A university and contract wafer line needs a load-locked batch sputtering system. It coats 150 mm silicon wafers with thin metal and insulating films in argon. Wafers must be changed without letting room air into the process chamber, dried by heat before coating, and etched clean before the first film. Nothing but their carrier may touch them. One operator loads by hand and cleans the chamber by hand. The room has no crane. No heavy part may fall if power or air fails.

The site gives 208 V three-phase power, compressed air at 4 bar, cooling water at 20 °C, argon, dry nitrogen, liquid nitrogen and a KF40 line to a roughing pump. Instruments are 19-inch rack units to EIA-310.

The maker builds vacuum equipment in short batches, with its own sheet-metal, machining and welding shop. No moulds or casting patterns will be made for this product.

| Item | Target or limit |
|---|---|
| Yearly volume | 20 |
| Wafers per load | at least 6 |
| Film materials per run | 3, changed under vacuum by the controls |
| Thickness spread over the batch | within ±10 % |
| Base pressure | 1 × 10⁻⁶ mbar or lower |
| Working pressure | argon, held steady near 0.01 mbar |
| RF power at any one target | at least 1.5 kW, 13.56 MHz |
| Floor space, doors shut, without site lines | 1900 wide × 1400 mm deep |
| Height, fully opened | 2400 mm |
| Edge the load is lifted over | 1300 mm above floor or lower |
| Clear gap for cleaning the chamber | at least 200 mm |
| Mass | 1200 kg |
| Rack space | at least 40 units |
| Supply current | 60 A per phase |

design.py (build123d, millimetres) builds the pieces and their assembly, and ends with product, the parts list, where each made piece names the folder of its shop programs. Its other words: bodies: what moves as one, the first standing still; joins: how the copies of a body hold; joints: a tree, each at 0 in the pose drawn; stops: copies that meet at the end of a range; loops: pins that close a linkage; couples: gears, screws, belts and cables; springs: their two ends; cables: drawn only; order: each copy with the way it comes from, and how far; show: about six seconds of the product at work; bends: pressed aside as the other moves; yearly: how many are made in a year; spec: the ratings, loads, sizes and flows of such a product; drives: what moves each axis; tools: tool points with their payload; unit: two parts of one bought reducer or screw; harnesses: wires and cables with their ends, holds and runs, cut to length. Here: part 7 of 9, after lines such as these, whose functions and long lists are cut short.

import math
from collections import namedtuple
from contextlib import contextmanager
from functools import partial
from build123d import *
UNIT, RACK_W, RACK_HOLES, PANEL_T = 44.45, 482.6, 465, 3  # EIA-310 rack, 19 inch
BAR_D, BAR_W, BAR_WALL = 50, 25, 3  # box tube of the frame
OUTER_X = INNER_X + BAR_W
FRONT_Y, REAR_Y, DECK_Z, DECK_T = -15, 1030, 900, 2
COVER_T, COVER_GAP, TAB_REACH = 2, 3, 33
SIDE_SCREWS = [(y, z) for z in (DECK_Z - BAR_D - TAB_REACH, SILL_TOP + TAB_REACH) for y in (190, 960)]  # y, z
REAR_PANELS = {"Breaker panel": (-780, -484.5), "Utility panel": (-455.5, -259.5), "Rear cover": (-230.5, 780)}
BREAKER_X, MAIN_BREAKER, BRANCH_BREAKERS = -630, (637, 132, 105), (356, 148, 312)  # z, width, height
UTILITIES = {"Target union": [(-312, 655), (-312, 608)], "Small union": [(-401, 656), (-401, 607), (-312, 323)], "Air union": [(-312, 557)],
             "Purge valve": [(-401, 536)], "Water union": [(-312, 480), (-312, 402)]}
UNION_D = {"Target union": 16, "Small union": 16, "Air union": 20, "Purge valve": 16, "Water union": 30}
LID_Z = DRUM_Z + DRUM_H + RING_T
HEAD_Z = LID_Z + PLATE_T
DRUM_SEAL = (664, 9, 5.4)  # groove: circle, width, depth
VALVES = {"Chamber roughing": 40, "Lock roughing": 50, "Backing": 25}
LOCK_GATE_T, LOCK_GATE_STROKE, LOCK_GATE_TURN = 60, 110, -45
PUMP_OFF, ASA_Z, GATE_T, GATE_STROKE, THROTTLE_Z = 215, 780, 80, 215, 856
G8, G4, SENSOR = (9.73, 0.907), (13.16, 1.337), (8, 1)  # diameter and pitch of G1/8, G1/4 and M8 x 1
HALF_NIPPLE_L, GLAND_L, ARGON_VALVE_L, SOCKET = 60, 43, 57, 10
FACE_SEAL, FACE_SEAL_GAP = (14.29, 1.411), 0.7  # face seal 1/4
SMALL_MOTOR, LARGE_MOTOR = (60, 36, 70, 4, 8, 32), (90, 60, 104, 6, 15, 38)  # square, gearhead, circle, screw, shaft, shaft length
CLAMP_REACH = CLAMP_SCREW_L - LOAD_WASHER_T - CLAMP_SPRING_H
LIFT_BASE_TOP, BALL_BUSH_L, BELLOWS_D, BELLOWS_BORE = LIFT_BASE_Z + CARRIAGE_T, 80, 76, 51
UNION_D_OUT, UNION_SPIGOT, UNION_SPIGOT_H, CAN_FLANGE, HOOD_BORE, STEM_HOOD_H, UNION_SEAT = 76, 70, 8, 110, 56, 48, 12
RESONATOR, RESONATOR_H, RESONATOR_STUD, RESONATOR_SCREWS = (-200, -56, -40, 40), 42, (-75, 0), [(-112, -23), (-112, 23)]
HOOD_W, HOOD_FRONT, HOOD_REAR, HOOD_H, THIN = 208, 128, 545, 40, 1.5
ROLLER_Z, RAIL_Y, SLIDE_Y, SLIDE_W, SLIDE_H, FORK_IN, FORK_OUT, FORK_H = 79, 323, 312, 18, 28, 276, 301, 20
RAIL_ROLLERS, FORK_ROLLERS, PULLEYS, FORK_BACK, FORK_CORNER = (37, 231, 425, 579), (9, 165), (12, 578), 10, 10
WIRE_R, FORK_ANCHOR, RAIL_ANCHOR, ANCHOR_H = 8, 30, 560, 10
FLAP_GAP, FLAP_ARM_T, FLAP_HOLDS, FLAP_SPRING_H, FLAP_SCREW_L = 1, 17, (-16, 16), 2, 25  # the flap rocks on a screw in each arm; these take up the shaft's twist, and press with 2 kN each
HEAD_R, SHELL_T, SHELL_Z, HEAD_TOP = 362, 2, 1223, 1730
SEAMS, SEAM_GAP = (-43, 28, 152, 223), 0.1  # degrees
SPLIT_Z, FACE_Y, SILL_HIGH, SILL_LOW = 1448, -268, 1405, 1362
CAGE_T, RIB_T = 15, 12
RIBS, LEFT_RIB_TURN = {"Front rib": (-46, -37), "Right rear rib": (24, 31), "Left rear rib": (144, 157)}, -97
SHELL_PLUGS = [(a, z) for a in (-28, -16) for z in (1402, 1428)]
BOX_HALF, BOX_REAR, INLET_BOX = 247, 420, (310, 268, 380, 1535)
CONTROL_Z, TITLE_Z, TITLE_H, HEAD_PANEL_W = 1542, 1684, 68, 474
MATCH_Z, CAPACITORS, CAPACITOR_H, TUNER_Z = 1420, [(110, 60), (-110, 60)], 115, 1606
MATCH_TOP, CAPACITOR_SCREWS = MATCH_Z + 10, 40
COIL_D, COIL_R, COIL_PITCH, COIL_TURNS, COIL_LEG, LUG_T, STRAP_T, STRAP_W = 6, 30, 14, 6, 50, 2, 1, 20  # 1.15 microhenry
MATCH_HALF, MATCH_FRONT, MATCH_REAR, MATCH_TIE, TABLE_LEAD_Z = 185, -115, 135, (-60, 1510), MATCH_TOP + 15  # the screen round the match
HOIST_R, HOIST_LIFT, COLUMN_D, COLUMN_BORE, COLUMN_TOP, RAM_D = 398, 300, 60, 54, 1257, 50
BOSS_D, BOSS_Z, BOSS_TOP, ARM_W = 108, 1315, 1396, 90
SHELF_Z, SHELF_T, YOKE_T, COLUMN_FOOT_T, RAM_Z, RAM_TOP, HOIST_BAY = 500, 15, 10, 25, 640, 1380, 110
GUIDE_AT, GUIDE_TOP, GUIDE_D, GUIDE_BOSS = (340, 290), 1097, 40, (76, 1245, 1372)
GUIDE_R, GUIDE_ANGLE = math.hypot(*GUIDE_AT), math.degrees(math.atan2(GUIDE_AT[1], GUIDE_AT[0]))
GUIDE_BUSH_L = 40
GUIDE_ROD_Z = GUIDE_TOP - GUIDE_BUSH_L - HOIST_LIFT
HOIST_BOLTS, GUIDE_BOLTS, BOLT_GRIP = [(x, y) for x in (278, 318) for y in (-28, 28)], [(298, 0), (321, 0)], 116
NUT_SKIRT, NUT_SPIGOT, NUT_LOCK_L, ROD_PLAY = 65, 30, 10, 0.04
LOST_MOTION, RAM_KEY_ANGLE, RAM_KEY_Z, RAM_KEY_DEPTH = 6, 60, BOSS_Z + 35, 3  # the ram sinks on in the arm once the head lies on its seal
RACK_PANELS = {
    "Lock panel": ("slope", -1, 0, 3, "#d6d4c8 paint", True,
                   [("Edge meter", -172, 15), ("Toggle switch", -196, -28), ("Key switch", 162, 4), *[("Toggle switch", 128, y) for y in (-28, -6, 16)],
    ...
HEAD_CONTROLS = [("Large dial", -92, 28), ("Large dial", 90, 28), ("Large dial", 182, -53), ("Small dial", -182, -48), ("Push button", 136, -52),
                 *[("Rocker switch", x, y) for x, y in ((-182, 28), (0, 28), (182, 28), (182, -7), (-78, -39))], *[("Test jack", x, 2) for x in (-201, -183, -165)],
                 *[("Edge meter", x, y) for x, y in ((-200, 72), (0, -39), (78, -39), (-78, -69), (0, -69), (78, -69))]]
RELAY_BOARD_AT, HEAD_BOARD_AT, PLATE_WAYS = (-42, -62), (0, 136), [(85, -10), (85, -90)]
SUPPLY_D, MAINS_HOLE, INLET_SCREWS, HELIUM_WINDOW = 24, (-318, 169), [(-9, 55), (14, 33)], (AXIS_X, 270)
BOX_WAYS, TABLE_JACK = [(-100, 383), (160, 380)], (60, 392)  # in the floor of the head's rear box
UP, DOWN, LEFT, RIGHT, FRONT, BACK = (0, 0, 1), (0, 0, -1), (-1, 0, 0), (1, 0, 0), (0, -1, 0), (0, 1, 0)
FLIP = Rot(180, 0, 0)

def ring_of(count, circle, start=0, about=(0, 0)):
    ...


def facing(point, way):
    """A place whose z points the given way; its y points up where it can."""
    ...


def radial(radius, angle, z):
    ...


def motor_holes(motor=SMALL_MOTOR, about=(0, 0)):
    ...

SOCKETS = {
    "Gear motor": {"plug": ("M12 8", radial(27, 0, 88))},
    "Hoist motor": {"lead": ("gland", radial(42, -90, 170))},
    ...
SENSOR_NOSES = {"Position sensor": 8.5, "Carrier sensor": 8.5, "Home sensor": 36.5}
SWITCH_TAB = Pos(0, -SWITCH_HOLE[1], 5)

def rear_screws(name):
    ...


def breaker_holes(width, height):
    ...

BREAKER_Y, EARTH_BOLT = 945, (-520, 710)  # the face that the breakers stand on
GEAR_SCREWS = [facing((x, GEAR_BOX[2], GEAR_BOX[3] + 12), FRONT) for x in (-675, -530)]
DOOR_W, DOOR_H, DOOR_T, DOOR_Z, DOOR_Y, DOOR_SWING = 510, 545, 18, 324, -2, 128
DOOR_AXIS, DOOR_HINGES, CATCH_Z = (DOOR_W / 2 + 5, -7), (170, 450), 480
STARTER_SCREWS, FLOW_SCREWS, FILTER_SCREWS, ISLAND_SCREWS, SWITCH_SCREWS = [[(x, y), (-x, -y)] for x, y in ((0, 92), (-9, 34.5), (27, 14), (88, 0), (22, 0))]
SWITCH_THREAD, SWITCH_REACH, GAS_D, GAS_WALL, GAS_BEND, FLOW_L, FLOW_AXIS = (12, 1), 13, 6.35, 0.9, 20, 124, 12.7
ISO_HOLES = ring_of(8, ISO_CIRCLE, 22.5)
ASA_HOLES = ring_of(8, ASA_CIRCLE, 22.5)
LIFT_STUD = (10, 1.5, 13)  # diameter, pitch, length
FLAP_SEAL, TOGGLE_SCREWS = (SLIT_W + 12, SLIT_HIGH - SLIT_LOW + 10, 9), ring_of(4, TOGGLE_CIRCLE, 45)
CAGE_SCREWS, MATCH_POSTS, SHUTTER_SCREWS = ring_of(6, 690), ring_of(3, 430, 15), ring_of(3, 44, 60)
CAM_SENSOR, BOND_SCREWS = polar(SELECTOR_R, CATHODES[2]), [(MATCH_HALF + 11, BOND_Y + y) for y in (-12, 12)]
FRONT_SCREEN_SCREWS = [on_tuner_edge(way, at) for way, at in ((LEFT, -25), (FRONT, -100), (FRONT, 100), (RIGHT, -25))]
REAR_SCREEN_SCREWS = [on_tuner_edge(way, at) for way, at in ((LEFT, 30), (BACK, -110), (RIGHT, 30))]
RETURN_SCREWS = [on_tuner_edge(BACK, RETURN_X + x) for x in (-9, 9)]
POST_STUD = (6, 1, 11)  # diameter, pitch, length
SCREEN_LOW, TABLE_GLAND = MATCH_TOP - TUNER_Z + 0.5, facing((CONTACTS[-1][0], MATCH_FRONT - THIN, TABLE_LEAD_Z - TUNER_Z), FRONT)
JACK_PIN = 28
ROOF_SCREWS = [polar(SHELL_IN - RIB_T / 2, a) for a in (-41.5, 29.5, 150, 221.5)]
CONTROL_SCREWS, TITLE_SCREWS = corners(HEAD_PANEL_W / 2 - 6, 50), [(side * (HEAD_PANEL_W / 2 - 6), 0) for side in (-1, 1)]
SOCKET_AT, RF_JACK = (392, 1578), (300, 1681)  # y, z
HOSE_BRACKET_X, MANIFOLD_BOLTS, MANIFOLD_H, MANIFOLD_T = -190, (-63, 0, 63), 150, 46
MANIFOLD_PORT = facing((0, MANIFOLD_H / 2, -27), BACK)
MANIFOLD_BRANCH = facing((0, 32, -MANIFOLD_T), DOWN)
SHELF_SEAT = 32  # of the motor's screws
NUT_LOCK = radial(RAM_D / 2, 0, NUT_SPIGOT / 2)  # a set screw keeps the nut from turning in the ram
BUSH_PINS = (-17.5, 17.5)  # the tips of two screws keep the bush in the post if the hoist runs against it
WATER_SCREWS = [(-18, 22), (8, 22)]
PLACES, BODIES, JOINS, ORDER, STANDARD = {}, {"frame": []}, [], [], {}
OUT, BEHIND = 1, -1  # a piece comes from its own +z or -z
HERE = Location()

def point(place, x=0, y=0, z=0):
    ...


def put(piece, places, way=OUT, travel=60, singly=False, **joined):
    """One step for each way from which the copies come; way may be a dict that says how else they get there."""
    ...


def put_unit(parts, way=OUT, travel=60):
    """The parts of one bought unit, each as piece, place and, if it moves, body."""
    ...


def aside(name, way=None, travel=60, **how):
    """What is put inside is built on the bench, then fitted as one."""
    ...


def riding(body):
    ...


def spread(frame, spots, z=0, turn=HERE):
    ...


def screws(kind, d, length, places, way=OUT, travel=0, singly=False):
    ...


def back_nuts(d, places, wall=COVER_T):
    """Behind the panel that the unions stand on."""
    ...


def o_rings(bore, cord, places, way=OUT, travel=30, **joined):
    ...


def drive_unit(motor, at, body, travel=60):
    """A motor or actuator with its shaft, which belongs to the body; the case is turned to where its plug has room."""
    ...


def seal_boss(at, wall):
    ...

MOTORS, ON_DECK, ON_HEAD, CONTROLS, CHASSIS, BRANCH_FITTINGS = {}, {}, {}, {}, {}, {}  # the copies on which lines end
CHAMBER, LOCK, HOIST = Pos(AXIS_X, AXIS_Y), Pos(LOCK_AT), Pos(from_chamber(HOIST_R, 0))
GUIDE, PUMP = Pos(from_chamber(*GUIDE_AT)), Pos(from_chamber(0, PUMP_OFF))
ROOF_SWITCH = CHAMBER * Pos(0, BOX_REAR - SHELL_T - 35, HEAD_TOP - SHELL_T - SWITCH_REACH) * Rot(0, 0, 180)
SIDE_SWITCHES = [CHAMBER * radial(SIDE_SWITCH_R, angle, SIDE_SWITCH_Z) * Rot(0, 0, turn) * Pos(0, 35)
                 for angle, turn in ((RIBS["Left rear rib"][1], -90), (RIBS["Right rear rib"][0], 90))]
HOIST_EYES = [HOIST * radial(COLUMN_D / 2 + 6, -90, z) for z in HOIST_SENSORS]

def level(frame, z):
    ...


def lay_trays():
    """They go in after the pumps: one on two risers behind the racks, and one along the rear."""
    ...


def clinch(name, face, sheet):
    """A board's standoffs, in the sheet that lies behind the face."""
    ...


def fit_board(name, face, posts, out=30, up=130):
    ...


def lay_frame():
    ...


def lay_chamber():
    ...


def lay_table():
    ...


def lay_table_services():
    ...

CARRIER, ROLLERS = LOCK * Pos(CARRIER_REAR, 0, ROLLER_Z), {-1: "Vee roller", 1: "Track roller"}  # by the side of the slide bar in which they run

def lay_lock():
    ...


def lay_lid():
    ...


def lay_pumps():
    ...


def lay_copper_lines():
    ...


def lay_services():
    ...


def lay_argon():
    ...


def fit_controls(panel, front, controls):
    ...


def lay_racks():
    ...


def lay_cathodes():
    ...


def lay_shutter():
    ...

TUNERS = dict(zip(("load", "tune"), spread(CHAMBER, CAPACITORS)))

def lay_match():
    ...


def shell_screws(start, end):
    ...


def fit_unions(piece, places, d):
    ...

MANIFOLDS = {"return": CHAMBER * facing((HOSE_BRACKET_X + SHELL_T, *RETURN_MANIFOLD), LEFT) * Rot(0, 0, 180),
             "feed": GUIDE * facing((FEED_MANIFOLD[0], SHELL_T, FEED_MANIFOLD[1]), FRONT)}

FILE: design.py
def fit_manifold(name):
    at = MANIFOLDS[name]
    put("Water manifold", at, BACK)
    screws("Bolt", 8, 12, spread(at, [(0, y) for y in MANIFOLD_BOLTS], SHELL_T))
    ON_HEAD[name] = put("Small union", at * MANIFOLD_PORT)[0]
    BRANCH_FITTINGS[name] = put("Water fitting", at * MANIFOLD_BRANCH, OUT, 20)


HEAD_FACE = CHAMBER * facing((0, FACE_Y, CONTROL_Z), FRONT)
RF_INLET = CHAMBER * facing((INLET_BOX[0], *RF_JACK), RIGHT)
GUIDE_ARM = level(CHAMBER, HEAD_Z) * Rot(0, 0, GUIDE_ANGLE)

def lay_rf_feed():
    plate = level(CHAMBER, TUNER_Z)
    put("Return strap", plate, {"path": [[-70, 0, 0], [0, 0, 200]]})
    ON_HEAD["RF"] = put("RF connector", RF_INLET)[0]
    back_nuts(16, [RF_INLET], SHELL_T + STRAP_T)
    put("Input strap", level(CHAMBER, MATCH_TOP + CAPACITOR_H), {"path": [[0, 0, 9], [-45, 0, 0], [0, 66, 0], [0, 0, 200]]})
    screws("Pan screw", 5, 10, TUNERS["load"] * Pos(0, CAPACITOR_SCREWS / 2, MATCH_TOP + CAPACITOR_H + STRAP_T))
    screws("Cap screw", 4, 10, level(RF_INLET, -JACK_PIN - STRAP_T) * FLIP, travel=60)
    with aside("front screen", path=[[0, -15, 0], [0, 0, 320]]):
        put("Front match screen", plate)
        put("Screen gland", plate * TABLE_GLAND)
        back_nuts(16, [plate * TABLE_GLAND], THIN)
    screws("Pan screw", 4, 8, [plate * level(at, THIN) for at in FRONT_SCREEN_SCREWS])
    put("Rear match screen", plate, UP, 520)
    left, back, right = [plate * level(at, THIN) for at in REAR_SCREEN_SCREWS]
    screws("Pan screw", 4, 8, [left, right])
    screws("Pan screw", 4, 8, [back] + [plate * level(at, THIN + STRAP_T) for at in RETURN_SCREWS], {"path": [[0, 15, 0], [40, 0, 0], [0, 0, 200]]})
    screws("Pan screw", 4, 8, spread(CHAMBER, BOND_SCREWS, HEAD_Z + THIN), travel=520)


def lay_head_covers():
    skirt, upper = level(CHAMBER, SHELL_Z), level(CHAMBER, SPLIT_Z)
    with aside("cage", UP, 500):
        ring = put("Cage ring", level(CHAMBER, HEAD_Z))
        ribs = [put(name, level(CHAMBER, HEAD_Z + CAGE_T), weld=ring)[0] for name in RIBS]
        ribs += put("Front rib", level(CHAMBER, HEAD_Z + CAGE_T) * Rot(0, 0, LEFT_RIB_TURN), weld=ring)
        put("Cover tab", [at * SWITCH_TAB for at in SIDE_SWITCHES], BEHIND, 20, weld=[ribs[2], ribs[1]])
        apron = put("Head apron", skirt, FRONT, 150, weld=ribs[::3])
        face = put("Head face", HEAD_FACE, UP, 400, weld=apron)
        standoffs = clinch("Head board", HEAD_FACE * Pos(*HEAD_BOARD_AT, -SHELL_T) * Rot(0, 180, 0), face)
        put("Head bezel", HEAD_FACE, weld=face)
    screws("Cap screw", 6, 25, spread(CHAMBER, CAGE_SCREWS, HEAD_Z + CAGE_T), travel=100, singly=True)
    shell_screws(SEAMS[3], SEAMS[0] + 360)
    fit_board(*standoffs)
    ON_HEAD["left"], ON_HEAD["right"] = put("Cover switch", SIDE_SWITCHES, BEHIND, 20)
    put("Guide arm", GUIDE_ARM, UP, 520)
    screws("Cap screw", 10, 130, spread(GUIDE_ARM, GUIDE_BOLTS, BOLT_GRIP))
    put("Lower right cover", skirt, RIGHT, 150)
    put("Hole plug", [CHAMBER * radial(HEAD_R, a, z) for a, z in SHELL_PLUGS], OUT, 20, snap=["Lower right cover-1"])
    put("Hoist riser", level(CHAMBER, HEAD_Z), UP, 520)
    put("Hoist arm", level(CHAMBER, BOSS_Z), RIGHT, 120)
    screws("Cap screw", 10, 130, spread(CHAMBER, HOIST_BOLTS, HEAD_Z + BOLT_GRIP))
    with aside("rear of head", UP, 520):
        rear = put("Rear head shell", skirt)
        box = put("Rear box", upper, BACK, 120, weld=rear)
        put("RF inlet box", CHAMBER * facing((BOX_HALF, (INLET_BOX[1] + INLET_BOX[2]) / 2, (HEAD_TOP + INLET_BOX[3]) / 2), RIGHT), OUT, 100, weld=box)
        put("Hose bracket", upper * facing((HOSE_BRACKET_X, 0, 0), RIGHT), BACK, 120, weld=box)
        put("Cover tab", ROOF_SWITCH * SWITCH_TAB, weld=box)
        ON_HEAD["roof"] = put("Cover switch", ROOF_SWITCH, DOWN)[0]
        fit_manifold("return")
        put("Deck grommet", spread(upper, BOX_WAYS), OUT, 20, snap=box)
        ON_HEAD["table RF"] = fit_unions("RF connector", spread(upper, [TABLE_JACK], -SHELL_T, FLIP), 16)
        ON_HEAD["control"] = fit_unions("Head connector", [CHAMBER * facing((-BOX_HALF, *SOCKET_AT), LEFT)], 20)
    lay_rf_feed()
    bracket = level(GUIDE, GUIDE_BOSS[2])
    with aside("water bracket", RIGHT, 120):
        put("Water bracket", bracket)
        fit_manifold("feed")
    screws("Pan screw", 5, 10, spread(bracket, WATER_SCREWS, SHELL_T))
    put("Upper right cover", level(upper, 1), RIGHT, 150)
    put("Left head cover", skirt, LEFT, 150)
    shell_screws(SEAMS[0], SEAMS[3])
    front, title = level(HEAD_FACE, PANEL_T), HEAD_FACE * Pos(0, TITLE_Z - CONTROL_Z, PANEL_T)
    with aside("head controls", FRONT, 130):
        fit_controls(put("Head control panel", front), front, HEAD_CONTROLS)
    put("Head title panel", title)
    screws("Flat screw", 4, 8, spread(front, CONTROL_SCREWS) + spread(title, TITLE_SCREWS))
    put("Head roof", level(CHAMBER, HEAD_TOP - SHELL_T))
    screws("Pan screw", 5, 10, spread(CHAMBER, ROOF_SCREWS, HEAD_TOP))


def lay_hoist():
    put("Thrust bearing", level(HOIST, SHELF_Z + SHELF_T + 3), UP, 760)
    with aside("ram", UP, 780):
        nut_copy, _ = put_unit([("Hoist nut", level(HOIST, RAM_Z), "head"), ("Hoist screw", level(HOIST, SHELF_Z), "hoist screw")])
        with riding("head"):
            put("Hoist ram", level(HOIST, RAM_Z), UP, 360, press=[nut_copy])
            screws("Set screw", 6, NUT_LOCK_L, level(HOIST, RAM_Z) * NUT_LOCK)
    put("Column bush", level(HOIST, COLUMN_TOP - 50), UP, 200, press=["Hoist column-1"])
    motor = level(HOIST, SHELF_Z) * FLIP
    MOTORS["hoist"] = drive_unit("Hoist motor", motor, "hoist screw")
    screws("Cap screw", 6, 45, spread(HOIST, motor_holes(LARGE_MOTOR), SHELF_Z + SHELF_SEAT), {"path": [[0, 0, 110], [150, 0, 0]]})
    with riding("hoist screw"):
        screws("Set screw", 6, 10, HOIST * radial(16.5, 0, SHELF_Z + SHELF_T + 18), travel=16)
    put("Position sensor", HOIST_EYES)
    put("Column collar", level(HOIST, DECK_Z), UP, 500)
    screws("Set screw", 4, 6, HOIST * radial(COLUMN_D / 2 + 6, 90, DECK_Z + 20))
    with aside("guide", UP, 380):
        with riding("head"):
            put("Guide rod", level(GUIDE, GUIDE_ROD_Z))
            put("Guide stop", level(GUIDE, GUIDE_ROD_Z - 15), DOWN)
            screws("Bolt", 8, 35, level(GUIDE, GUIDE_ROD_Z - 15) * FLIP)
        put("Guide bush", level(GUIDE, GUIDE_TOP - GUIDE_BUSH_L), UP, 300, press=["Guide post-1"])
    screws("Pan screw", 5, 10, [GUIDE * facing((x, BAR_D / 2, GUIDE_TOP - GUIDE_BUSH_L / 2), BACK) for x in BUSH_PINS])
    with riding("head"):
        for piece, at, d, high, top in (("Ram collar", HOIST, RAM_D, 14, BOSS_Z), ("Guide collar", GUIDE, GUIDE_D, 45, GUIDE_BOSS[1])):
            put(piece, level(at, top - high), UP, 160)
            screws("Set screw", 4, 6, at * radial(d / 2 + 6, 90, top - high / 2))


def lay_head():
    o_rings(655, 7, level(CHAMBER, LID_Z - DRUM_SEAL[2] / 2), rests=["Drum flange-2"])
    with riding("head"):
        with aside("head", UP, 260):
            seal_boss(level(CHAMBER, HEAD_Z), put("Top plate", level(CHAMBER, LID_Z)))
            lay_cathodes()
            lay_shutter()
            lay_match()
            lay_head_covers()
        screws("Set screw", 8, 20, HOIST * radial(RAM_D / 2 - RAM_KEY_DEPTH + 20.3, RAM_KEY_ANGLE, RAM_KEY_Z), travel=34)  # locked 0.3 short of the keyway's floor
        screws("Set screw", 8, 20, GUIDE * radial(GUIDE_D / 2 + 20, GUIDE_ANGLE + 30, GUIDE_BOSS[1] + 50), travel=24)


def lay_covers():
    for piece, (z, width, height) in (("Main breaker", MAIN_BREAKER), ("Branch breakers", BRANCH_BREAKERS)):
        at = facing((BREAKER_X, BREAKER_Y, z), BACK)
        put(piece, at, OUT, 100)
        screws("Pan screw", 5, 10, spread(at, breaker_holes(width, height), 6))
    screws("Bolt", 8, 12, facing((EARTH_BOLT[0], BREAKER_Y, EARTH_BOLT[1]), BACK))
    rear = facing((0, REAR_Y, 0), FRONT)
    with aside("utilities", BACK):
        put("Utility panel", rear)
        for piece, spots in UTILITIES.items():
            places = [facing((x, REAR_Y, z), BACK) for x, z in spots]
            if piece == "Purge valve":
                valve = put(piece, places, BEHIND)
                put("Thin nut M16", places)
                put("Purge lever", places, press=valve)
            else:
                fit_unions(piece, places, UNION_D[piece])
        inlet = facing((MAINS_HOLE[0], REAR_Y, MAINS_HOLE[1]), BACK)
        put("Mains inlet", level(inlet, -COVER_T), BEHIND)
        screws("Pan screw", 5, 10, spread(inlet, [(-x, y) for x, y in INLET_SCREWS]))
    put("Switchgear lid", HERE, LEFT, 340)
    screws("Pan screw", 5, 10, [level(at, COVER_T) for at in GEAR_SCREWS])
    put("Breaker panel", rear, BACK)
    put("Rear cover", rear, BACK)
    put("Cover screw", [facing((x, REAR_Y, z), BACK) for name in REAR_PANELS for x, z in rear_screws(name)])
    for side, x in ((-1, -OUTER_X), (1, OUTER_X - COVER_T)):
        put("Side cover", facing((x, 0, 0), RIGHT), (side, 0, 0))
        put("Cover screw", [facing((side * OUTER_X, y, z), (side, 0, 0)) for y, z in SIDE_SCREWS])
    at = facing((0, DOOR_Y, DOOR_Z), FRONT)
    with riding("door"), aside("door", path=[[0, 0, 18], [0, -60, 0]]):
        door = put("Door", at)
        put("Door grip", at * Pos(0, DOOR_H / 2 - 2 * THIN, DOOR_T), weld=door)
        put("Hinge socket half", [Pos(*DOOR_AXIS, z) for z in DOOR_HINGES], RIGHT, weld=door)


for lay in (lay_frame, lay_services, lay_hoist, lay_chamber, lay_argon, lay_table, lay_table_services, lay_lock, lay_lid, lay_pumps,
            lay_copper_lines, lay_trays, lay_head, lay_racks, lay_covers):
    lay()


# ======================================================================== Materials, finishes and bought parts
GREY, CREAM, PANEL_GREEN, PUTTY = "#55534f paint", "#d9d6bf paint", "#a9ab98 paint", "#c9c6ae paint"
BLACK, STEEL, SHEET, SS, ALU, ALU_SHEET = "black plastic", "mild steel S235", "steel DC01", "stainless steel 304", "aluminium 6061-T6", "aluminium 5052-H32"
PIECES = dict(STANDARD)


def made(material, finish, names, **more):
    for name in names.split(", "):
        PIECES[name] = {"folder": name.lower().replace(" ", "_"), "material": material, "finish": finish, **more}


def bought(what, *parts):
    """Each part is name, material, finish, grams and its threads."""
    for name, material, finish, grams, *threads in parts:
        PIECES[name] = {"bought": what, "material": material, "finish": finish, "grams": grams, **({"threads": threads} if threads else {})}


def thread(d, pitch, z0, z1, male=True, at=(0, 0)):
    return {"male": male, "d": d, "pitch": pitch, "from": [*at, z0], "to": [*at, z1]}


made(STEEL, GREY, "Front post, Slope bar, Top bar, Corner post, Side sill, Long sill, Floor beam, Chamber beam, Beam sleeve, Guide post, "
     "Hoist upright, Hoist shelf, Hoist yoke, Rack post, Knee rail, Rack rail, Slope face, Slope rail, Rear post, "
     "Cover tab, Foot pad, Breaker plate, Plate beam, "
     "Unit rest")
made(SHEET, GREY, "Side cover, Rear cover, Power box, Switchgear hood, Switchgear lid")
made(SHEET, CREAM, "Breaker panel, Utility panel, Door, Door grip, Head apron, Head face, Lower right cover, Upper right cover, Left head cover, Rear head shell, "
     "Rear box, RF inlet box, Hose bracket, Head roof, Water bracket")
made(STEEL, CREAM, "Cage ring, " + ", ".join(RIBS))
made(STEEL, PUTTY, "Head bezel")
made(SHEET, "zinc steel", "Low chassis, Tall chassis, Low chassis cover, Tall chassis cover")
for name, (*_, finish, _, _) in RACK_PANELS.items():
    made(ALU_SHEET, finish, name)
made(ALU_SHEET, PUTTY, "Blank panel")
made(ALU_SHEET, "#b9baa5 paint", "Plinth panel")
made(ALU_SHEET, PANEL_GREEN, "Head control panel, Head title panel")
made(ALU_SHEET, "black paint", "Name plate")
made(SS, "stainless", "Deck, Plinth skirt, Valve box, Lid cover, Arm hood, Base plate, Pump neck, Pump flange, Seal boss, Chamber roughing stub, Lock roughing stub, "
     "KF40 flange, KF50 flange, KF40 blank, Gauge nipple, CF40 flange, CF100 flange, CF100 blank, Reducing flange, Drum wall, Drum flange, "
     "Tunnel floor, Tunnel side, Tunnel roof, Tunnel flange, Viewport tube, Throttle shaft, Throttle vane, Spindle housing, Table bellows, "
     "Bellows flange, Spindle, Table hub, Lock floor, Lock front wall, Lock rear wall, Lock end wall, Lock rim, Valve seat plate, Lock pump tube, Gauge elbow, "
     "Hinge cheek, Port cap, Carrier rail, Idler slide, Carrier shaft, Drive sprocket, Carrier stop, Chain dog, Slide cross bar, Fork, "
     "Flap, Flap arm, Flap bearing block, Flap boss, Foreline header, Foreline branch, Top plate, "
     "Dark space shield, Shield flange, Shutter shaft, Shutter hub, Shutter, Lid arm, CF100 tapped flange, KF25 flange, KF25 half nipple, Shaft coupling, Chamber liner, "
     "Cold trap, Foreline stay, Table shield, Wire anchor, Lamp reflector, Cathode collar, Cathode jacket, Argon line, ISO100 flange, Cold trap well")
made("stainless steel 17-4PH", "stainless", "Flap shaft, Slide bar, Arm pin")
made("stainless steel 430", "stainless", "Cathode lid")
made(ALU, "aluminium", "Lock stand, Lock lid, Table, Lift carriage, Lift base, Match post, Tuner plate, Hoist riser, Target, Column collar, Table floor, Union post, Sensor bar, "
     "Table cap, Union plate, Stem can")
PIECES["Match post"]["threads"] = [thread(*POST_STUD[:2], -2, -POST_STUD[2])]
made(ALU, CREAM, "Hoist arm, Guide arm, Ram collar")
made(STEEL, "#b4b8ba paint", "Hoist column, Sensor boss")
made(SHEET, "#b4b8ba paint", "Control plate, Service plate, Long tray, Short tray")
made("FR4", "#1c5a3c plastic", "Control board, Relay board, Head board, Lock mimic board, Pump mimic board")
made("steel C45", "chrome", "Hoist ram, Guide rod, Guide collar, Lift post")
PIECES["Lift post"]["threads"] = [thread(*LIFT_STUD[:2], DECK_Z - LIFT_BASE_TOP + 3, DECK_Z - LIFT_BASE_TOP + LIFT_STUD[2])]
made("steel C45", "blackened steel", "Table gear, Table pinion, Inner spacer, Outer spacer, Guide stop")
made("bronze CuSn12", "bronze", "Column bush, Guide bush")
made("brass C360", "brass", "Water manifold")
made("brass C360", "silver", "Selector contact")
made("copper OFHC", "copper", "Backing plate, Table stem, Stem head")
made("copper", "copper", "Backing pipe, Regeneration pipe, Match coil, Coil lug, Input strap, Earth strap, Common strap, Cathode strap")
made("phosphor bronze", "silver", "Stem contact, Selector wiper", flexible=True)
made("beryllium copper", "silver", "Earth ring", flexible=True)
made("phosphor bronze", "bronze", "Chain guide")
made("copper", "silver", "Return strap")
made(ALU_SHEET, "aluminium", "Front match screen, Rear match screen")
made(STEEL, "zinc steel", "Selector cam")
made("acetal (POM)", "white plastic", "Rotary union")
made("molybdenum", "steel", "Pallet")
made("PEEK", "#b8a888 plastic", "Table insulator, Screw sleeve, Tuner coupling, Idler sprocket, Selector shaft")
made("PTFE", "white plastic", "Cathode insulator, Stem bush")
made("phenolic laminate", "#8a5a34 plastic", "Match shelf, Tuner post")

bought("levelling foot M12 x 50, base 50", ("Levelling foot", "steel", "zinc steel", 190, thread(12, 1.75, 24, 74)))
bought("slotted truss-head screw M6 x 12", ("Cover screw", "stainless steel", "stainless", 7, thread(6, 1, 0, -12)))
bought("weld-on lift-off hinge 10 x 50 with a flag", ("Hinge pin half", "steel", GREY, 42), ("Hinge socket half", "steel", CREAM, 12))
bought("rod pot magnet 10 x 44", ("Door magnet", "steel", "nickel", 26))
bought("dry bush 12 x 16 x 12, polyimide", ("Shaft bush", "polyimide", "#6b4a22 plastic", 1.5))
bought("dry bush 30 x 34 x 20, polyimide", ("Flap bush", "polyimide", "#6b4a22 plastic", 6))
for size, grams in ((40, 13), (100, 58)):
    bought(f"CF{size} copper gasket", (f"CF{size} gasket", "copper", "copper", grams))
for size, ring, clamp in ((25, 10, 31), (40, 16, 40), (50, 22, 65)):
    bought(f"KF{size} centring ring with FKM seal", (f"KF{size} ring", "stainless steel", "stainless", ring))
    bought(f"half of a ring clamp for KF{size}, with wing nut", (f"KF{size} clamp", "aluminium", "aluminium", clamp))
bought("viewport CF100, tinted borosilicate", ("Large viewport", "stainless steel", "stainless", 1380), ("Large window", "glass", "#1c1a14 plastic", 150))
bought("viewport CF40, borosilicate", ("Small viewport", "stainless steel", "stainless", 240), ("Small window", "glass", "clear", 9))
for name, what, grams in (("Tunnel seal", "464 x 5.33", 60), ("Lid seal", "840 x 5.33", 105), ("Flap seal", "440 x 3.53", 25), ("Cathode seal", "236 x 3.53", 14)):
    bought(f"O-ring {what}, FKM", (name, "rubber FKM", "black rubber", grams))
bought("gear motor 60 square, 24 V 25 W, 24 rpm, 3 N m, with encoder", ("Gear motor", "aluminium", "black paint", 1150), ("Gear motor shaft", "steel", "steel", 20))
bought("air vane actuator, 90 degrees, 5 N m at 4 bar, with adjustable stops and reed contacts",
       ("Vane actuator", "aluminium", "aluminium", 560), ("Vane actuator shaft", "steel", "steel", 20))
bought("air swivel actuator with toggle lock, bore 63, 90 degrees, shuts with 300 N m at 4 bar, holds 1500 N m, with reed contacts",
       ("Flap actuator", "aluminium", "aluminium", 4300, *[thread(8, 1.25, 0, 24, False, at) for at in TOGGLE_SCREWS]), ("Flap actuator shaft", "steel", "steel", 480))
bought("gear motor 90 square, 120 V 90 W, 60 rpm, 11 N m",
       ("Hoist motor", "aluminium", "black paint", 4600, *[thread(6, 1, 0, 16, False, at) for at in motor_holes(LARGE_MOTOR)]), ("Hoist motor shaft", "steel", "steel", 80))
bought("lead screw Tr16x4 with flanged bronze nut", ("Lift screw", "steel", "steel", 360, {"male": False, "d": 4, "pitch": 0.7, "from": [18.5, 0, 30], "to": [4, 0, 30]}),
       ("Lift nut", "bronze", "bronze", 190))
bought("lead screw Tr24x5 with bronze nut", ("Hoist screw", "steel", "steel", 1700, {"male": False, "d": 6, "pitch": 1, "from": [18.5, 0, 33], "to": [7.5, 0, 33]}),
       ("Hoist nut", "bronze", "bronze", 820))
bought("thrust ball bearing 51105", ("Thrust bearing", "steel", "steel", 56))
bought("linear ball bush 20 x 32 x 80", ("Ball bush", "steel", "steel", 180))
PIECES["Bearing inner ring"] = PIECES["Bearing outer ring"] = {"bought": "BEARING 6008"}
bought("track roller 16 on stud M5, stainless, dry", ("Track roller", "stainless steel", "stainless", 8, thread(5, 0.8, 0, -8)))
bought("track roller 17 with a vee groove, on stud M5, stainless, dry", ("Vee roller", "stainless steel", "stainless", 9, thread(5, 0.8, 0, -8)))
bought("wire pulley 18 on stud M4, stainless, dry", ("Wire pulley", "stainless steel", "stainless", 10, thread(4, 0.7, 0, -7)))
bought("roller chain 04C, stainless, 160 links, closed by an attachment link", ("Carrier chain", "stainless steel", "stainless", 150),
       ("Attachment link", "stainless steel", "stainless", 2.5))
bought("air cylinder 100 x 80 with eyes, end lock 3 kN, piloted check valves and three reed contacts",
       ("Lid cylinder", "aluminium", "aluminium", 3100), ("Lid cylinder rod", "steel", "chrome", 1200))
bought("gate valve 6 inch ASA with air cylinder", ("Gate", "stainless steel", "stainless", 4000),
       ("Gate valve", "stainless steel", "stainless", 24000, *[thread(20, 2.5, z, z + 22, False, at) for at in ASA_HOLES for z in (0, GATE_T - 22)]))
bought("cryopump 6 inch ASA, 1500 l/s, with its cold head", ("Cryopump", "stainless steel", "stainless", 20400))
bought("gate valve ISO-F 100 with air cylinder, reed contact and pilot 24 V 2 W, shut without current", ("Lock gate", "stainless steel", "stainless", 900),
       ("Lock gate valve", "aluminium", "aluminium", 4600, *[thread(8, 1.25, z, z + 22, False, at) for at in ISO_HOLES for z in (0, LOCK_GATE_T - 22)]))
bought("ISO100 centring ring with FKM seal", ("ISO100 ring", "stainless steel", "stainless", 85))
bought("rubber vacuum hose, bore 38, wall 7, 70 long", ("Foreline sleeve", "rubber NR", "#9c4424 plastic", 85))
bought("worm-drive hose clip 52 x 12", ("Hose clamp", "stainless steel", "stainless", 22))
bought("RF module 13.56 MHz 1 kW: shunt coil 0.17 uH 30 A and blocking capacitor, N jack",
       ("Table resonator", "aluminium", "aluminium", 650, thread(5, 0.8, UNION_SPIGOT_H, -4, False, RESONATOR_STUD), *[thread(6, 1, 0, -11, False, at) for at in RESONATOR_SCREWS]))
bought("friction slip hub 20 x 20, bore 8, set to 0.5 N m", ("Slip hub", "steel", "steel", 40, {"male": False, "d": 4, "pitch": 0.7, "from": [10, 0, 16], "to": [4, 0, 16]}))
bought("EMC cable gland M16 for a cable of 10, which grips its braid all round", ("Screen gland", "brass", "nickel", 35, thread(16, 1.5, 0, -11)))
bought("fan 60 x 25, 24 V 3 W, 40 m3/h", ("Match fan", "PBT", BLACK, 65))
bought("shoulder screw ISO 7379, 10 x 40, M8", ("Shoulder screw", "stainless steel", "stainless", 46, thread(8, 1.25, 0, -13)))
bought("cap screw M6 x 55 with captive washers: two conical ones DIN 6796 in series, on a thick one DIN 7349, 17 x 3",
       ("Clamp screw", "stainless steel", "stainless", 22, thread(6, 1, -CLAMP_REACH, 24 - CLAMP_REACH)))
bought("vented cap screw M4 x 25 with four captive conical washers DIN 2093, 8 x 0.4, in series",
       ("Flap screw", "stainless steel", "stainless", 4, thread(4, 0.7, FLAP_SPRING_H - FLAP_SCREW_L, -3)))
bought("turbo pump ISO-F 100 with splinter screen, 150 l/s, water-cooled", ("Turbo pump", "stainless steel", "stainless", 8000))
for (name, size), grams in zip(VALVES.items(), (1100, 1600, 600)):
    bought(f"angle valve KF{size} with air cylinder, spring to shut", (f"{name} valve", "aluminium", "aluminium", grams),
           (f"{name} poppet", "stainless steel", "stainless", 2.6 * size))
bought("hot ion vacuum gauge KF25", ("Ion gauge", "stainless steel", "stainless", 290))
bought("capacitance gauge KF25, 0.1 mbar, 24 V 12 W", ("Capacitance gauge", "stainless steel", "stainless", 900))
bought("thermocouple vacuum gauge G1/8", ("Thermocouple gauge", "stainless steel", "stainless", 90, thread(*G8, 0, -8)))
bought("solenoid vent valve G1/8, 24 V 6 W, normally shut", ("Vent valve", "stainless steel", "stainless", 210, thread(*G8, 0, -8)))
bought("face seal gland and nut 1/4, tube 6.35, 43 long", ("Argon gland", "stainless steel", "stainless", 38, thread(*FACE_SEAL, -12.7, 0, False)))
bought("face seal gasket 1/4, nickel", ("Argon gasket", "nickel", "nickel", 0.5))
bought("diaphragm shut-off valve with male face seals 1/4, opened by air",
       ("Argon valve", "stainless steel", "stainless", 270, *[thread(*FACE_SEAL, z, z + 9) for z in (4.8, ARGON_VALVE_L - 13.8)]))
bought("push-in fitting G1/4 for water, tube 8, 10 bar", ("Water fitting", "brass", "nickel", 19, thread(*G4, 0, -7)))
for name, what in zip(SENSOR_NOSES, ("inductive sensor M8, 2 mm", "magnetic sensor M8, 60 mm", "long inductive sensor M8, 2 mm")):
    bought(f"{what}, PNP 24 V, with {next(iter(SOCKETS[name]))}", (name, "stainless steel", "stainless", 14, thread(*SENSOR, 0, -SENSOR_NOSES[name])))
bought("quartz heater lamp with flat caps, 2000 W at 235 V, length 355", ("Heater lamp", "quartz glass", "clear", 45))
bought("weldable vacuum feedthrough 25, 2 x 30 A, 1 kV, with two thermocouples", ("Lamp feedthrough", "stainless steel", "stainless", 80))
bought("samarium cobalt magnet 10 x 10", ("Dog magnet", "steel", "nickel", 6.5))
bought("ferrite magnet blocks 55 x 10, bonded to a delta frame", ("Outer magnet", "ferrite", "#303032 paint", 1660))
bought("ferrite magnet blocks 55 high, bonded to a delta pole", ("Inner magnet", "ferrite", "#303032 paint", 1760))
bought("molecular sieve trap KF40", ("Sieve trap", "stainless steel", "stainless", 2400))
bought("elbow KF40", ("Foreline elbow", "stainless steel", "stainless", 260))
bought("vacuum capacitor 20 to 1000 pF, 5 kV", ("Vacuum capacitor", "copper", "copper", 900, thread(6, 1, 0, 12, False),
       *[thread(5, 0.8, CAPACITOR_H, CAPACITOR_H - 10, False, at) for at in ring_of(4, CAPACITOR_SCREWS)]), ("Capacitor shaft", "steel", "steel", 9))
bought("coaxial bulkhead jack HN with plug, 50 ohm", ("RF connector", "brass", "nickel", 210, thread(16, 1.5, 0, -16), thread(4, 0.7, -JACK_PIN, -16, False)))
bought("bulkhead connector, 19 poles, with angled hood", ("Head connector", "PA6", BLACK, 110, thread(20, 1.5, 0, -18)))
bought("moulded-case breaker, 3 poles, 240 V 60 A", ("Main breaker", "bakelite", BLACK, 1500))
bought("breaker bank, 24 poles, 240 V, 6 to 20 A, with neutral and earth bars", ("Branch breakers", "bakelite", BLACK, 4800))
for name, what, finish, grams in (("Target union", "bulkhead union 3/8 tube with collar", "brass", 75), ("Small union", "bulkhead union 3/8 tube", "brass", 60),
                                  ("Air union", "bulkhead air plug 1/4", "nickel", 140), ("Water union", "bulkhead water union 1/2", "nickel", 390)):
    bought(what, (name, "brass", finish, grams, thread(UNION_D[name], 1.5, 0, -24)))
bought("top-hat rail 35 x 7.5, 280 long", ("Mains rail", "steel", "zinc steel", 90))
for name, what, finish, grams in (("Mains terminals", "row of nine rail terminals 6 mm2, for the pumps that stand apart", "#8c8e8c plastic", 260),
                                  ("Main contactor", "rail contactor, three poles, 65 A, coil 24 V", "#d8d8d0 plastic", 950),
                                  ("Safety relay", "two-channel stop and guard relay for a rail, 24 V", "#d8b820 plastic", 190),
                                  ("Control supply", "switch-mode supply for a rail, 120 V to 24 V 10 A", "aluminium", 1500),
                                  ("Hoist starter", "enclosed reversing starter 120 V 3 A with run capacitor, coils 24 V", "zinc steel", 1100),
                                  ("Air filter", "air filter and regulator with gauge, for tube 6", "#c8c8c0 plastic", 260),
                                  ("Valve island", "island of eight pilot valves (two 5/3, two 5/2, four 3/2), 24 V 1 W, for tube 6", "#c8c8c0 plastic", 1300),
                                  ("Flow switch", "water flow switch 2 l/min with reed contact and hose tails", "brass", 330)):
    bought(what, (name, "PA6" if "plastic" in finish else finish.split()[-1], finish, grams))
bought("thermal flow controller for argon, 250 sccm, male face seals 1/4",
       ("Mass flow controller", "stainless steel", "stainless", 900, *[thread(4, 0.7, 0, 9, False, at) for at in FLOW_SCREWS],
        *[thread(*FACE_SEAL, 0, 0) | {"from": [0, side * (FLOW_L / 2 - 4.8), FLOW_AXIS], "to": [0, side * (FLOW_L / 2 - 14), FLOW_AXIS]} for side in (-1, 1)]))
bought("interlock switch with plunger and bush M12, 250 V 10 A", ("Cover switch", "bakelite", BLACK, 45, thread(*SWITCH_THREAD, 0, 10)))
bought("three-way toggle valve 1/4 for panels", ("Purge valve", "brass", "brass", 190, thread(16, 1.5, 9, -COVER_T)))
bought("push-on lever for a toggle valve", ("Purge lever", "PA6", BLACK, 3))
bought("push-in tee for tube 6, with lug", ("Hose tee", "PBT", BLACK, 9))
bought("flanged cable clamp for a cable of 24", ("Mains inlet", "PA6", BLACK, 70, *[thread(5, 0.8, 0, -12, False, (-x, y)) for x, y in INLET_SCREWS]))
bought("self-clinching snap-top standoff 6, for a hole of 4", ("Board standoff", "stainless steel", "stainless", 1.6))
bought("miniature bat toggle, bush M6, changeover, 3 A", ("Toggle switch", "brass", "nickel", 5, thread(6, 0.75, 5, -PANEL_T)))
bought("thin panel nut M6x0.75, hexagon 8, 2 thick, brass", ("Toggle nut", "brass", "nickel", 0.5, thread(6, 0.75, 0, 2, False)))
bought("panel potentiometer 10k, bush M10, shaft 6", ("Dial switch", "steel", "zinc steel", 25, thread(10, 0.75, 4, -PANEL_T)))
bought("thin panel nut M10x0.75, hexagon 12, 2 thick, brass", ("Dial nut", "brass", "nickel", 0.9, thread(10, 0.75, 0, 2, False)))
bought("fluted push-on knob 27 for shaft 6", ("Small dial", "ABS", BLACK, 8))
bought("fluted push-on knob 42 for shaft 6", ("Large dial", "ABS", BLACK, 20))
bought("red LED, 5 mm, leads cut to 12", ("Red lamp", "epoxy", "#d8202c plastic", 0.3))
bought("green LED, 5 mm, leads cut to 12", ("Green lamp", "epoxy", "#3f5a40 plastic", 0.3))
RED = "#a01c20 plastic"
for name, what, finish, grams in (("Pilot lamp", "pilot lamp 10, 24 V", RED, 6), ("Test jack", "test jack 4, snap-in", "#9c7a68 plastic", 4),
                                  ("Push button", "push button 12, snap-in, 3 A", BLACK, 7), ("Key switch", "key switch 19 with key, 3 positions", "brass", 50),
                                  ("Lid button", "guarded push button 22, 6 A", "chrome", 60), ("Rocker switch", "rocker switch 19 x 13, 6 A", BLACK, 5),
                                  ("Edge meter", "edgewise meter 60 x 17, 1 mA", "#dcdcd4 plastic", 30), ("Upright meter", "edgewise meter 25 x 43, 1 mA", "#8a8c86 plastic", 30),
                                  ("Keypad", "keypad 4 x 4", "#e2e0d6 plastic", 45), ("Heat controller", "temperature controller 1/8 DIN, 24 V", BLACK, 300),
                                  ("Ammeter", "panel ammeter 84 x 90, 50 A", BLACK, 260)):
    bought(what, (name, "ABS", finish, grams))
bought("emergency stop button 22, head 50, two break contacts", ("Stop button", "zinc", "chrome", 70), ("Stop button head", "ABS", RED, 20))
bought("timer display, 4 digits", ("Timer display", "ABS", BLACK, 110))

bought("ion gauge controller, 120 V 100 W", ("Gauge controller", "aluminium", "#a8a596 paint", 4200))
bought("pressure controller, half rack, 120 V 25 W", ("Pressure controller", "aluminium", "black paint", 2600))
bought("flow readout, 4 channels, 120 V 60 W", ("Flow controller", "aluminium", "black paint", 3600))
bought("turbo pump controller 1U, 120 V 300 W", ("Turbo controller", "aluminium", "#a9bfa8 paint", 4000))
bought("heater supply 4U, 208 V 5 kW, with a line contactor that its interlock loop and its latching over-temperature cut-out drop",
       ("Heater supply", "steel", "#a4b2ae paint", 31000))
bought("RF generator 5U, 13.56 MHz 2 kW, 208 V, water-cooled", ("RF generator", "aluminium", PUTTY, 42000))
bought("plain bush 20 x 24 x 16, sintered bronze", ("Hinge bush", "bronze", "bronze", 15))
bought("hole plug 19, snap-in", ("Hole plug", "PA6", "#cfcbb4 plastic", 2))
bought("silicon wafer 150", ("Wafer", "silicon", "#50566a paint", 27))
PIECES["Wafer"]["prop"] = True
bought("open grommet for a hole of 50, sheet 2", ("Deck grommet", "rubber EPDM", "black rubber", 9))


def joint(kind, name, moves, at, axis, limits=None, on="frame", **more):
    return {"name": name, "type": kind, "on": on, "moves": moves, "at": at, "axis": list(axis), **({"range": list(limits)} if limits else {}), **more}


def stops(name, *ends):
    return [{"joint": name, "at": at, "between": [a, b]} for at, a, b in ends]


def drive(name, by, rated, peak, speed, brake=False):
    return {"joint": name, "by": by, "rated": rated, "peak": peak, "speed": speed, "brake": brake}


def fork_wire(side):
    """A loop round the carrier's pulleys, fast to the rail outside and to the fork inside."""
    y, z, r = side * SLIDE_Y, SLIDE_H / 2 + 3.5, side * WIRE_R
    way = [("fork", FORK_ANCHOR + 1, y - r, RIGHT), ("carrier", PULLEYS[1], y - r, RIGHT), ("carrier", PULLEYS[1], y + r, LEFT), ("frame", RAIL_ANCHOR, y + r, LEFT),
           ("carrier", PULLEYS[0], y + r, LEFT), ("carrier", PULLEYS[0], y - r, RIGHT), ("fork", FORK_ANCHOR - 1, y - r, RIGHT)]
    return {"d": 1, "finish": "stainless", "through": [[body, point(CARRIER, x, across, z), list(heading)] for body, x, across, heading in way]}


# ======================================================================== Wiring and hoses
End, Tie = namedtuple("End", "mouth entry nets"), namedtuple("Tie", "copy at along how", defaults=["tie"])  # how: "by" where the copy itself grips
HARNESSES = []
FITTED_BY = {"air": "fitting", "water": "fitting", "terminals": "ferrule", "lugs": "solder", "gland": "lead", "N": "mould"}
COLOURS = "white brown green yellow grey pink blue red black violet orange turquoise".split()
NET_COLOURS = {"L1": "black", "L2": "red", "L3": "blue", "N": "white", "PE": "green-yellow"}
JACK_H, MARKED = 8.4, "a sleeve with the socket's number"
# Kind and diameter
PAIR, SENSOR_CABLE, FOUR_CORES = ("2x0.5 cable", 4.8), ("3x0.25 cable", 4.3), ("4x0.34 cable", 5)
SIGNAL, REMOTE, MOTOR_CABLE = ("4x0.25 screened cable", 5.2), ("8x0.34 screened cable", 6.8), ("6x0.5 screened robot cable", 7.2)
BUS_CABLE, HEAD_CABLE, CORD = ("6x0.75 screened cable, twisted in pairs", 8.2), ("8x0.75 screened robot cable, twisted in pairs", 9.4), ("3x1.5 mains cable", 8)
AIR_HOSE, ARGON_HOSE, SMALL_HOSE, WATER_HOSE, TARGET_HOSE = ("PU hose 6x4", 6), ("PFA hose", GAS_D), ("nylon hose 6x4", 6), ("nylon hose 8x6", 8), ("braided PVC hose 15x10", 15)
COLD_HOSE = ("lagged PTFE hose", 16)
COAX, TABLE_COAX, BOOT_DROOP = (10, 6.3), (10, 7), (35, 20)  # diameter and amps of PTFE coax, which bears 15; degrees down and back
CONSOLE_WIRED, HEAD_WIRED = "@utilities", "@water bracket"  # the steps after which the lines are laid

SCREEN_TIES = [Tie("Front match screen-1", point(CHAMBER, side * (MATCH_HALF + THIN + 5.1), *MATCH_TIE), BACK) for side in (-1, 1)]
GLAND_GRIP = Tie("Screen gland-1", point(level(CHAMBER, TUNER_Z) * TABLE_GLAND, z=3.5), FRONT, "by")
# The way of each line: how far it runs straight out of its first end; its free lengths, corners and ties in turn; how far it runs straight into its second end;
# and the tray, if it lies in one. A line without a free length lies in that tray, or is a thin one that is bent by hand.
WAYS = {
    "Frame earth": (15, [0, (-520, 950, 660)], 0),
    "Contactor feed": (40, [560, (-540, 990, 540), (-530, 880, 450), (-640, 865, 335), (-665, 833, 325), (-665, 775, 325)], 40),
    "Switched bus": (30, [0, (-660, 833, 130), (-660, 885, 115)], 35),
    "Control tap": (0, [0], 0),
    "RF mains": (65, [805, (-500, 990, 160), (-500, 920, 120), (-210, 950, 120), (-200, 890, 180), (-200, 810, 100),
        Tie("Short tray-1", (-194.5, 650, 89), FRONT), 225, (-200, 530, 100)], 55),
    "Heater mains": (65, [890, (-770, 920, 300), (-745, 875, 410), (-738, 833, 432), (-745, 750, 420), (-745, 655, 380), (-725, 620, 250)], 120),
    "Compressor mains": (60, [400, (-768, 920, 420), (-745, 865, 340), (-741, 833, 331)], 65),
    "Roughing mains": (55, [355, (-762, 925, 385), (-728, 870, 338), (-719, 833, 331)], 65),
    "Control mains": (50, [520, (-765, 915, 280), (-700, 858, 250), (-615, 862, 290), (-590, 833, 330), (-575, 760, 346)], 60),
    "Hoist mains": (50, [0, (-500, 880, 200), (-470, 880, 170), (-470, 880, 110), (-410, 940, 110), (730, 940, 110)], 165, "Long tray-2"),
    "Turbo mains": (0, [820, (-520, 970, 360), (-505, 960, 345), (-500, 915, 290), (-490, 900, 280), (-380, 785, 280), (-315, 645, 280), (-250, 505, 280),
        (-245, 490, 290), (-240, 480, 305), Tie("Short tray-4", (-232.5, 475.7, 472), UP), 345, (-215, 475, 505), (-200, 470, 510), (-130, 450, 505),
        (-115, 435, 505)], 0),
    "Gauge mains": (55, [700, (-510, 890, 400), (-450, 890, 360), (-340, 460, 410), (-310, 460, 370), Tie("Long tray-1", (-275, 464.3, 388), RIGHT), 835, (420, 440, 370),
        (420, 380, 410)], 60),
    "Pressure mains": (55, [550, (-510, 890, 400), (-510, 850, 200), (-430, 900, 170), (-380, 900, 120),
        Tie("Long tray-2", (-323, 901, 102.7), RIGHT), 490, (-260, 900, 120), (-220, 900, 160), (-220, 840, 160), (-220, 770, 90),
        Tie("Short tray-1", (-210.5, 550, 87.7), FRONT), 750, (-220, 490, 90), (-230, 500, 520)], 175),
    "Flow mains": (0, [1065, (-516, 965, 480), (-501, 947, 480), (-501, 893, 480), (-514, 874, 478), (-696, 861, 446), (-712, 855, 443), (-724, 835, 440),
        (-695, 657, 440), (-665, 480, 440), (-659, 464, 436), (-648, 454, 426), (-588, 459, 359), (-567, 460, 350),
        Tie("Long tray-1", (-375, 449, 347.7), RIGHT), 305, (-321, 460, 350), Tie("Long tray-1", (-75, 449, 347.7), RIGHT), 305, (182, 460, 350),
        Tie("Long tray-1", (225, 449, 347.7), RIGHT), 545, (434, 460, 350), (450, 453, 355), (460, 436, 368), (460, 332, 449), (472, 292, 535)], 0),
    "Hoist motor": (40, [230], 15),
    "Lamp feed": (130, [880], 20),
    "Turbo pump": (0, [425, (-180, 325, 545), (-180, 390, 405), (-195, 400, 380), (-220, 410, 365), Tie("Long tray-1", (-375, 417, 348.7), LEFT), 545, (-580, 430, 360),
        (-615, 435, 365), (-640, 455, 380), (-725, 580, 415), (-725, 615, 425)], 0),
    "Cold head": (0, [106], 0),
    "Control supply": (95, [0, (590, 930, 110), (-420, 910, 110), (-472, 905, 110), (-474, 840, 60), (-510, 780, 50), (-510, 730, 55)], 50, "Long tray-2"),
    "Safety relay": (100, [0, (550, 920, 120), (-470, 922, 120), (-472, 900, 70), (-535, 810, 70), (-535, 745, 70), (-535, 745, 122)], 45, "Long tray-2"),
    "Stop button": (45, [1330, (-550, 735, 120), (-528, 725, 100), (-500, 700, 72), (-455, 690, 110), (-430, 690, 300), (-420, 680, 550), (-420, 340, 890)], 55),
    "Contactor coil": (30, [0], 35),
    "Valve island": (50, [565, (580, 890, 150), (550, 890, 110), Tie("Long tray-2", (227, 901, 102.7), LEFT), 305,
        Tie("Long tray-2", (-73, 901, 102.7), LEFT), 505, (-130, 900, 110), Tie("Regeneration pipe-1", (-123.7, 761, 543), UP), 205, (-130, 750, 580)], 75),
    "Hoist coils": (50, [0], 45),
    "RF interlock": (65, [740, (540, 790, 200)], 75),
    "Hoist down sensor": (40, [575, (700, 760, 360), (700, 690, 370), (670, 400, 520)], 50),
    "Hoist up sensor": (50, [585, (635, 790, 640), (635, 700, 725), Tie("Argon line-1", (625.5, 560, 730.6), FRONT), 330, (640, 420, 740), (710, 380, 830)], 50),
    "Throttle reeds": (45, [445], 35),
    "Gate reeds": (40, [670, (240, 960, 470), Tie("Regeneration pipe-1", (-30, 963.5, 461.4), LEFT), 335, (-90, 960, 470), (-120, 790, 470),
        Tie("Regeneration pipe-1", (-117.2, 769.8, 573), UP), 150, (-120, 770, 600)], 80),
    "Flap reeds": (0, [440, (520, 760, 350), (380, 865, 410), (240, 970, 470), Tie("Regeneration pipe-1", (210, 969.2, 462.2), LEFT), 905, (90, 970, 470),
        (-60, 970, 475), (-150, 960, 690), (-235, 950, 905), (-265, 990, 1020)], 55),
    "Lid reeds": (0, [435, (530, 760, 330), (520, 775, 330), (435, 875, 380), (350, 970, 425), (335, 980, 430),
        Tie("Regeneration pipe-1", (250, 974.3, 439.5), LEFT), 305, (200, 980, 430), (65, 980, 430),
        Tie("Regeneration pipe-1", (-50, 974.3, 439.5), LEFT), 965, (-210, 980, 435), (-225, 980, 455), (-260, 965, 670), (-300, 950, 890), (-320, 1010, 970),
        (-390, 1125, 970), (-405, 1130, 980), (-430, 1125, 995), (-440, 1115, 1005)], 0),
    "Target flow switch": (30, [0, (520, 910, 130), (-380, 910, 120)], 55, "Long tray-2"),
    "Table flow switch": (30, [0, (490, 900, 140), (70, 890, 110), (-380, 890, 110), (-380, 890, 150)], 55, "Long tray-2"),
    "Left cover switch": (60, [0, (510, 890, 150), (490, 890, 130), (-110, 890, 130), (-140, 920, 130), (-470, 895, 135), (-470, 640, 132)], 95, "Long tray-2"),
    "Right cover switch": (40, [0], 35),
    "Rear cover switch": (30, [0], 65),
    "Speed bus": (75, [715, (490, 800, 260)], 200),
    "Table bus": (95, [390], 145),
    "Pump bus": (80, [700, (400, 310, 640)], 115),
    "Lock bus": (0, [535, (-20, 350, 660), (-30, 540, 660), (-50, 570, 660), (-80, 580, 660), (-285, 580, 660),
        Tie("Backing pipe-1", (-315, 588.6, 655.9), LEFT), 500, (-495, 580, 660), (-530, 570, 655), (-550, 540, 645), (-550, 440, 620)], 0),
    "Timer bus": (80, [305], 170),
    "Heater bus": (85, [390, (-550, 360, 420)], 65),
    "Table motor": (85, [525, (450, 360, 590), (370, 280, 750)], 100),
    "Lift motor": (55, [370], 85),
    "Sprocket motor": (55, [310], 75),
    "Table home sensor": (45, [625, (300, 400, 840)], 60),
    "Table up sensor": (35, [0], 45),
    "Table midway sensor": (35, [0], 45),
    "Table down sensor": (35, [0], 45),
    "Carrier home sensor": (45, [540, (-570, 350, 650), (-590, 350, 910)], 20),
    "Left lid button": (45, [495, (-600, 350, 670), (-600, 310, 930)], 50),
    "Carrier out sensor": (45, [495, (-500, 350, 660), (-450, 350, 910)], 20),
    "Right lid button": (65, [675, (-220, 400, 930)], 120),
    "Plinth lamp": (60, [560, (-600, 380, 850), (-600, 320, 910), (-680, 240, 910)], 25),
    "Chamber vent valve": (45, [0, (230, 350, 720)], 55),
    "Chamber gauge tube": (60, [265, (60, 370, 660)], 60),
    "Lock vent valve": (45, [0, (-460, 360, 680)], 115),
    "Lock gauge tube": (50, [0, (-510, 380, 680)], 140),
    "Cryopump diode": (35, [530], 65),
    "Turbo remote": (55, [230, (50, 360, 620)], 85),
    "Heater remote": (80, [345, (-440, 490, 270)], 80),
    "Lock thermocouple": (70, [710], 25),
    "Vent dial": (70, [600], 220),
    "Ion gauge": (85, [350], 75),
    "Filament switch": (80, [615], 195),
    "Capacitance gauge": (70, [540], 65),
    "Pressure signal": (75, [0, (20, 420, 350), (550, 400, 360)], 200, "Long tray-1"),
    "Mass flow controller": (50, [310], 40),
    "Head bus": (70, [740], 65),
    "Head bus loop": (80, [1060, (90, 960, 1350), (115, 1030, 1170), (195, 1060, 1050), (240, 1035, 940)], 70),
    "Head board": (60, [300, (160, 390, 1530), SCREEN_TIES[0], 520, (140, 560, 1505), (150, 680, 1510), (190, 790, 1535)], 70),
    "Tune motor": (30, [235], 50),
    "Shutter motor": (75, [550, (300, 350, 1580), (300, 280, 1510)], 195),
    "Selector motor": (45, [235], 90),
    "Load motor": (30, [235], 50),
    "Shutter sensor": (45, [580, (450, 310, 1410)], 50),
    "RF line": (55, [800], 60),
    "Table RF lead": (0, [61, GLAND_GRIP, 365, (345, 335, 1450), (430, 315, 1470), (520, 345, 1495), SCREEN_TIES[1], 590, (555, 560, 1525), (545, 700, 1550), (440, 860, 1570)], 50),
    "Table RF line": (150, [880, (112, 875, 570), (120, 845, 460), (132, 770, 390), (148, 670, 380), (160, 585, 420)], 50),
    "RF loop": (25, [1245, (765, 870, 1590), (750, 940, 1480), (715, 1020, 1300), (620, 1050, 1130), (480, 1040, 1090), (330, 1010, 1130), (240, 970, 1110)], 80),
    "Table RF loop": (80, [850, (400, 960, 1220), (340, 1070, 1150), (220, 1070, 1170), (130, 950, 1160)], 100),
    "Heat limit": (40, [185, (-530, 480, 280), Tie("Long tray-1", (-525, 472.5, 367), UP), 690, (-550, 470, 480), (-585, 345, 700), (-575, 280, 890)], 18),
    "Heater interlock": (40, [190, (-590, 480, 280), Tie("Long tray-1", (-575, 472.9, 367), UP), 1085, (-550, 510, 450), (-440, 670, 490), (-395, 825, 685), (-315, 925, 860), (-290, 985, 950),
        (-285, 1015, 1000), (-295, 1030, 1040), (-315, 1040, 1060)], 0),
    "Lock gate": (60, [0, (-400, 390, 610), (-330, 385, 598), (-290, 405, 598)], 75),
    "Lock gate air": (0, [320, (-270, 590, 415), (-275, 575, 445), (-300, 575, 590), (-325, 560, 625)], 0),
    "Air supply": (20, [135], 20),
    "Filtered air": (29, [48], 0),
    "Island air": (30, [245, (-320, 770, 500), (-320, 850, 420)], 30),
    "Purge air": (20, [250, (-370, 930, 610)], 25),
    "Lid air a": (40, [795, (-310, 970, 930), (-380, 1100, 930)], 35),
    "Lid air b": (50, [875, (-320, 950, 900), (-410, 1120, 1040)], 35),
    "Flap air a": (0, [775, (-370, 775, 445), (-380, 790, 480), (-355, 860, 700), (-330, 890, 765), (-255, 935, 875), (-240, 975, 1010), (-220, 985, 1030)], 0),
    "Flap air b": (0, [785, (-370, 775, 425), (-390, 790, 470), (-370, 870, 705), (-340, 895, 760), (-255, 935, 850), (-240, 950, 890), (-230, 980, 995), (-210, 985, 1015)], 0),
    "Gate air a": (25, [520, (-360, 740, 460), (-230, 740, 590)], 100),
    "Gate air b": (35, [355, (-360, 740, 590)], 35),
    "Throttle air a": (30, [880, (-370, 500, 430), (-370, 440, 370), Tie("Long tray-1", (175, 449, 346.7), RIGHT), 355,
        Tie("Long tray-1", (525, 449, 346.7), RIGHT), 630, (560, 440, 350), (560, 610, 810)], 20),
    "Throttle air b": (30, [555, (-390, 450, 410), (-350, 430, 350), Tie("Long tray-1", (-175, 433, 346.7), RIGHT), 305,
        Tie("Long tray-1", (125, 433, 346.7), RIGHT), 305, Tie("Long tray-1", (425, 433, 346.7), RIGHT), 760, (570, 430, 350)], 150),
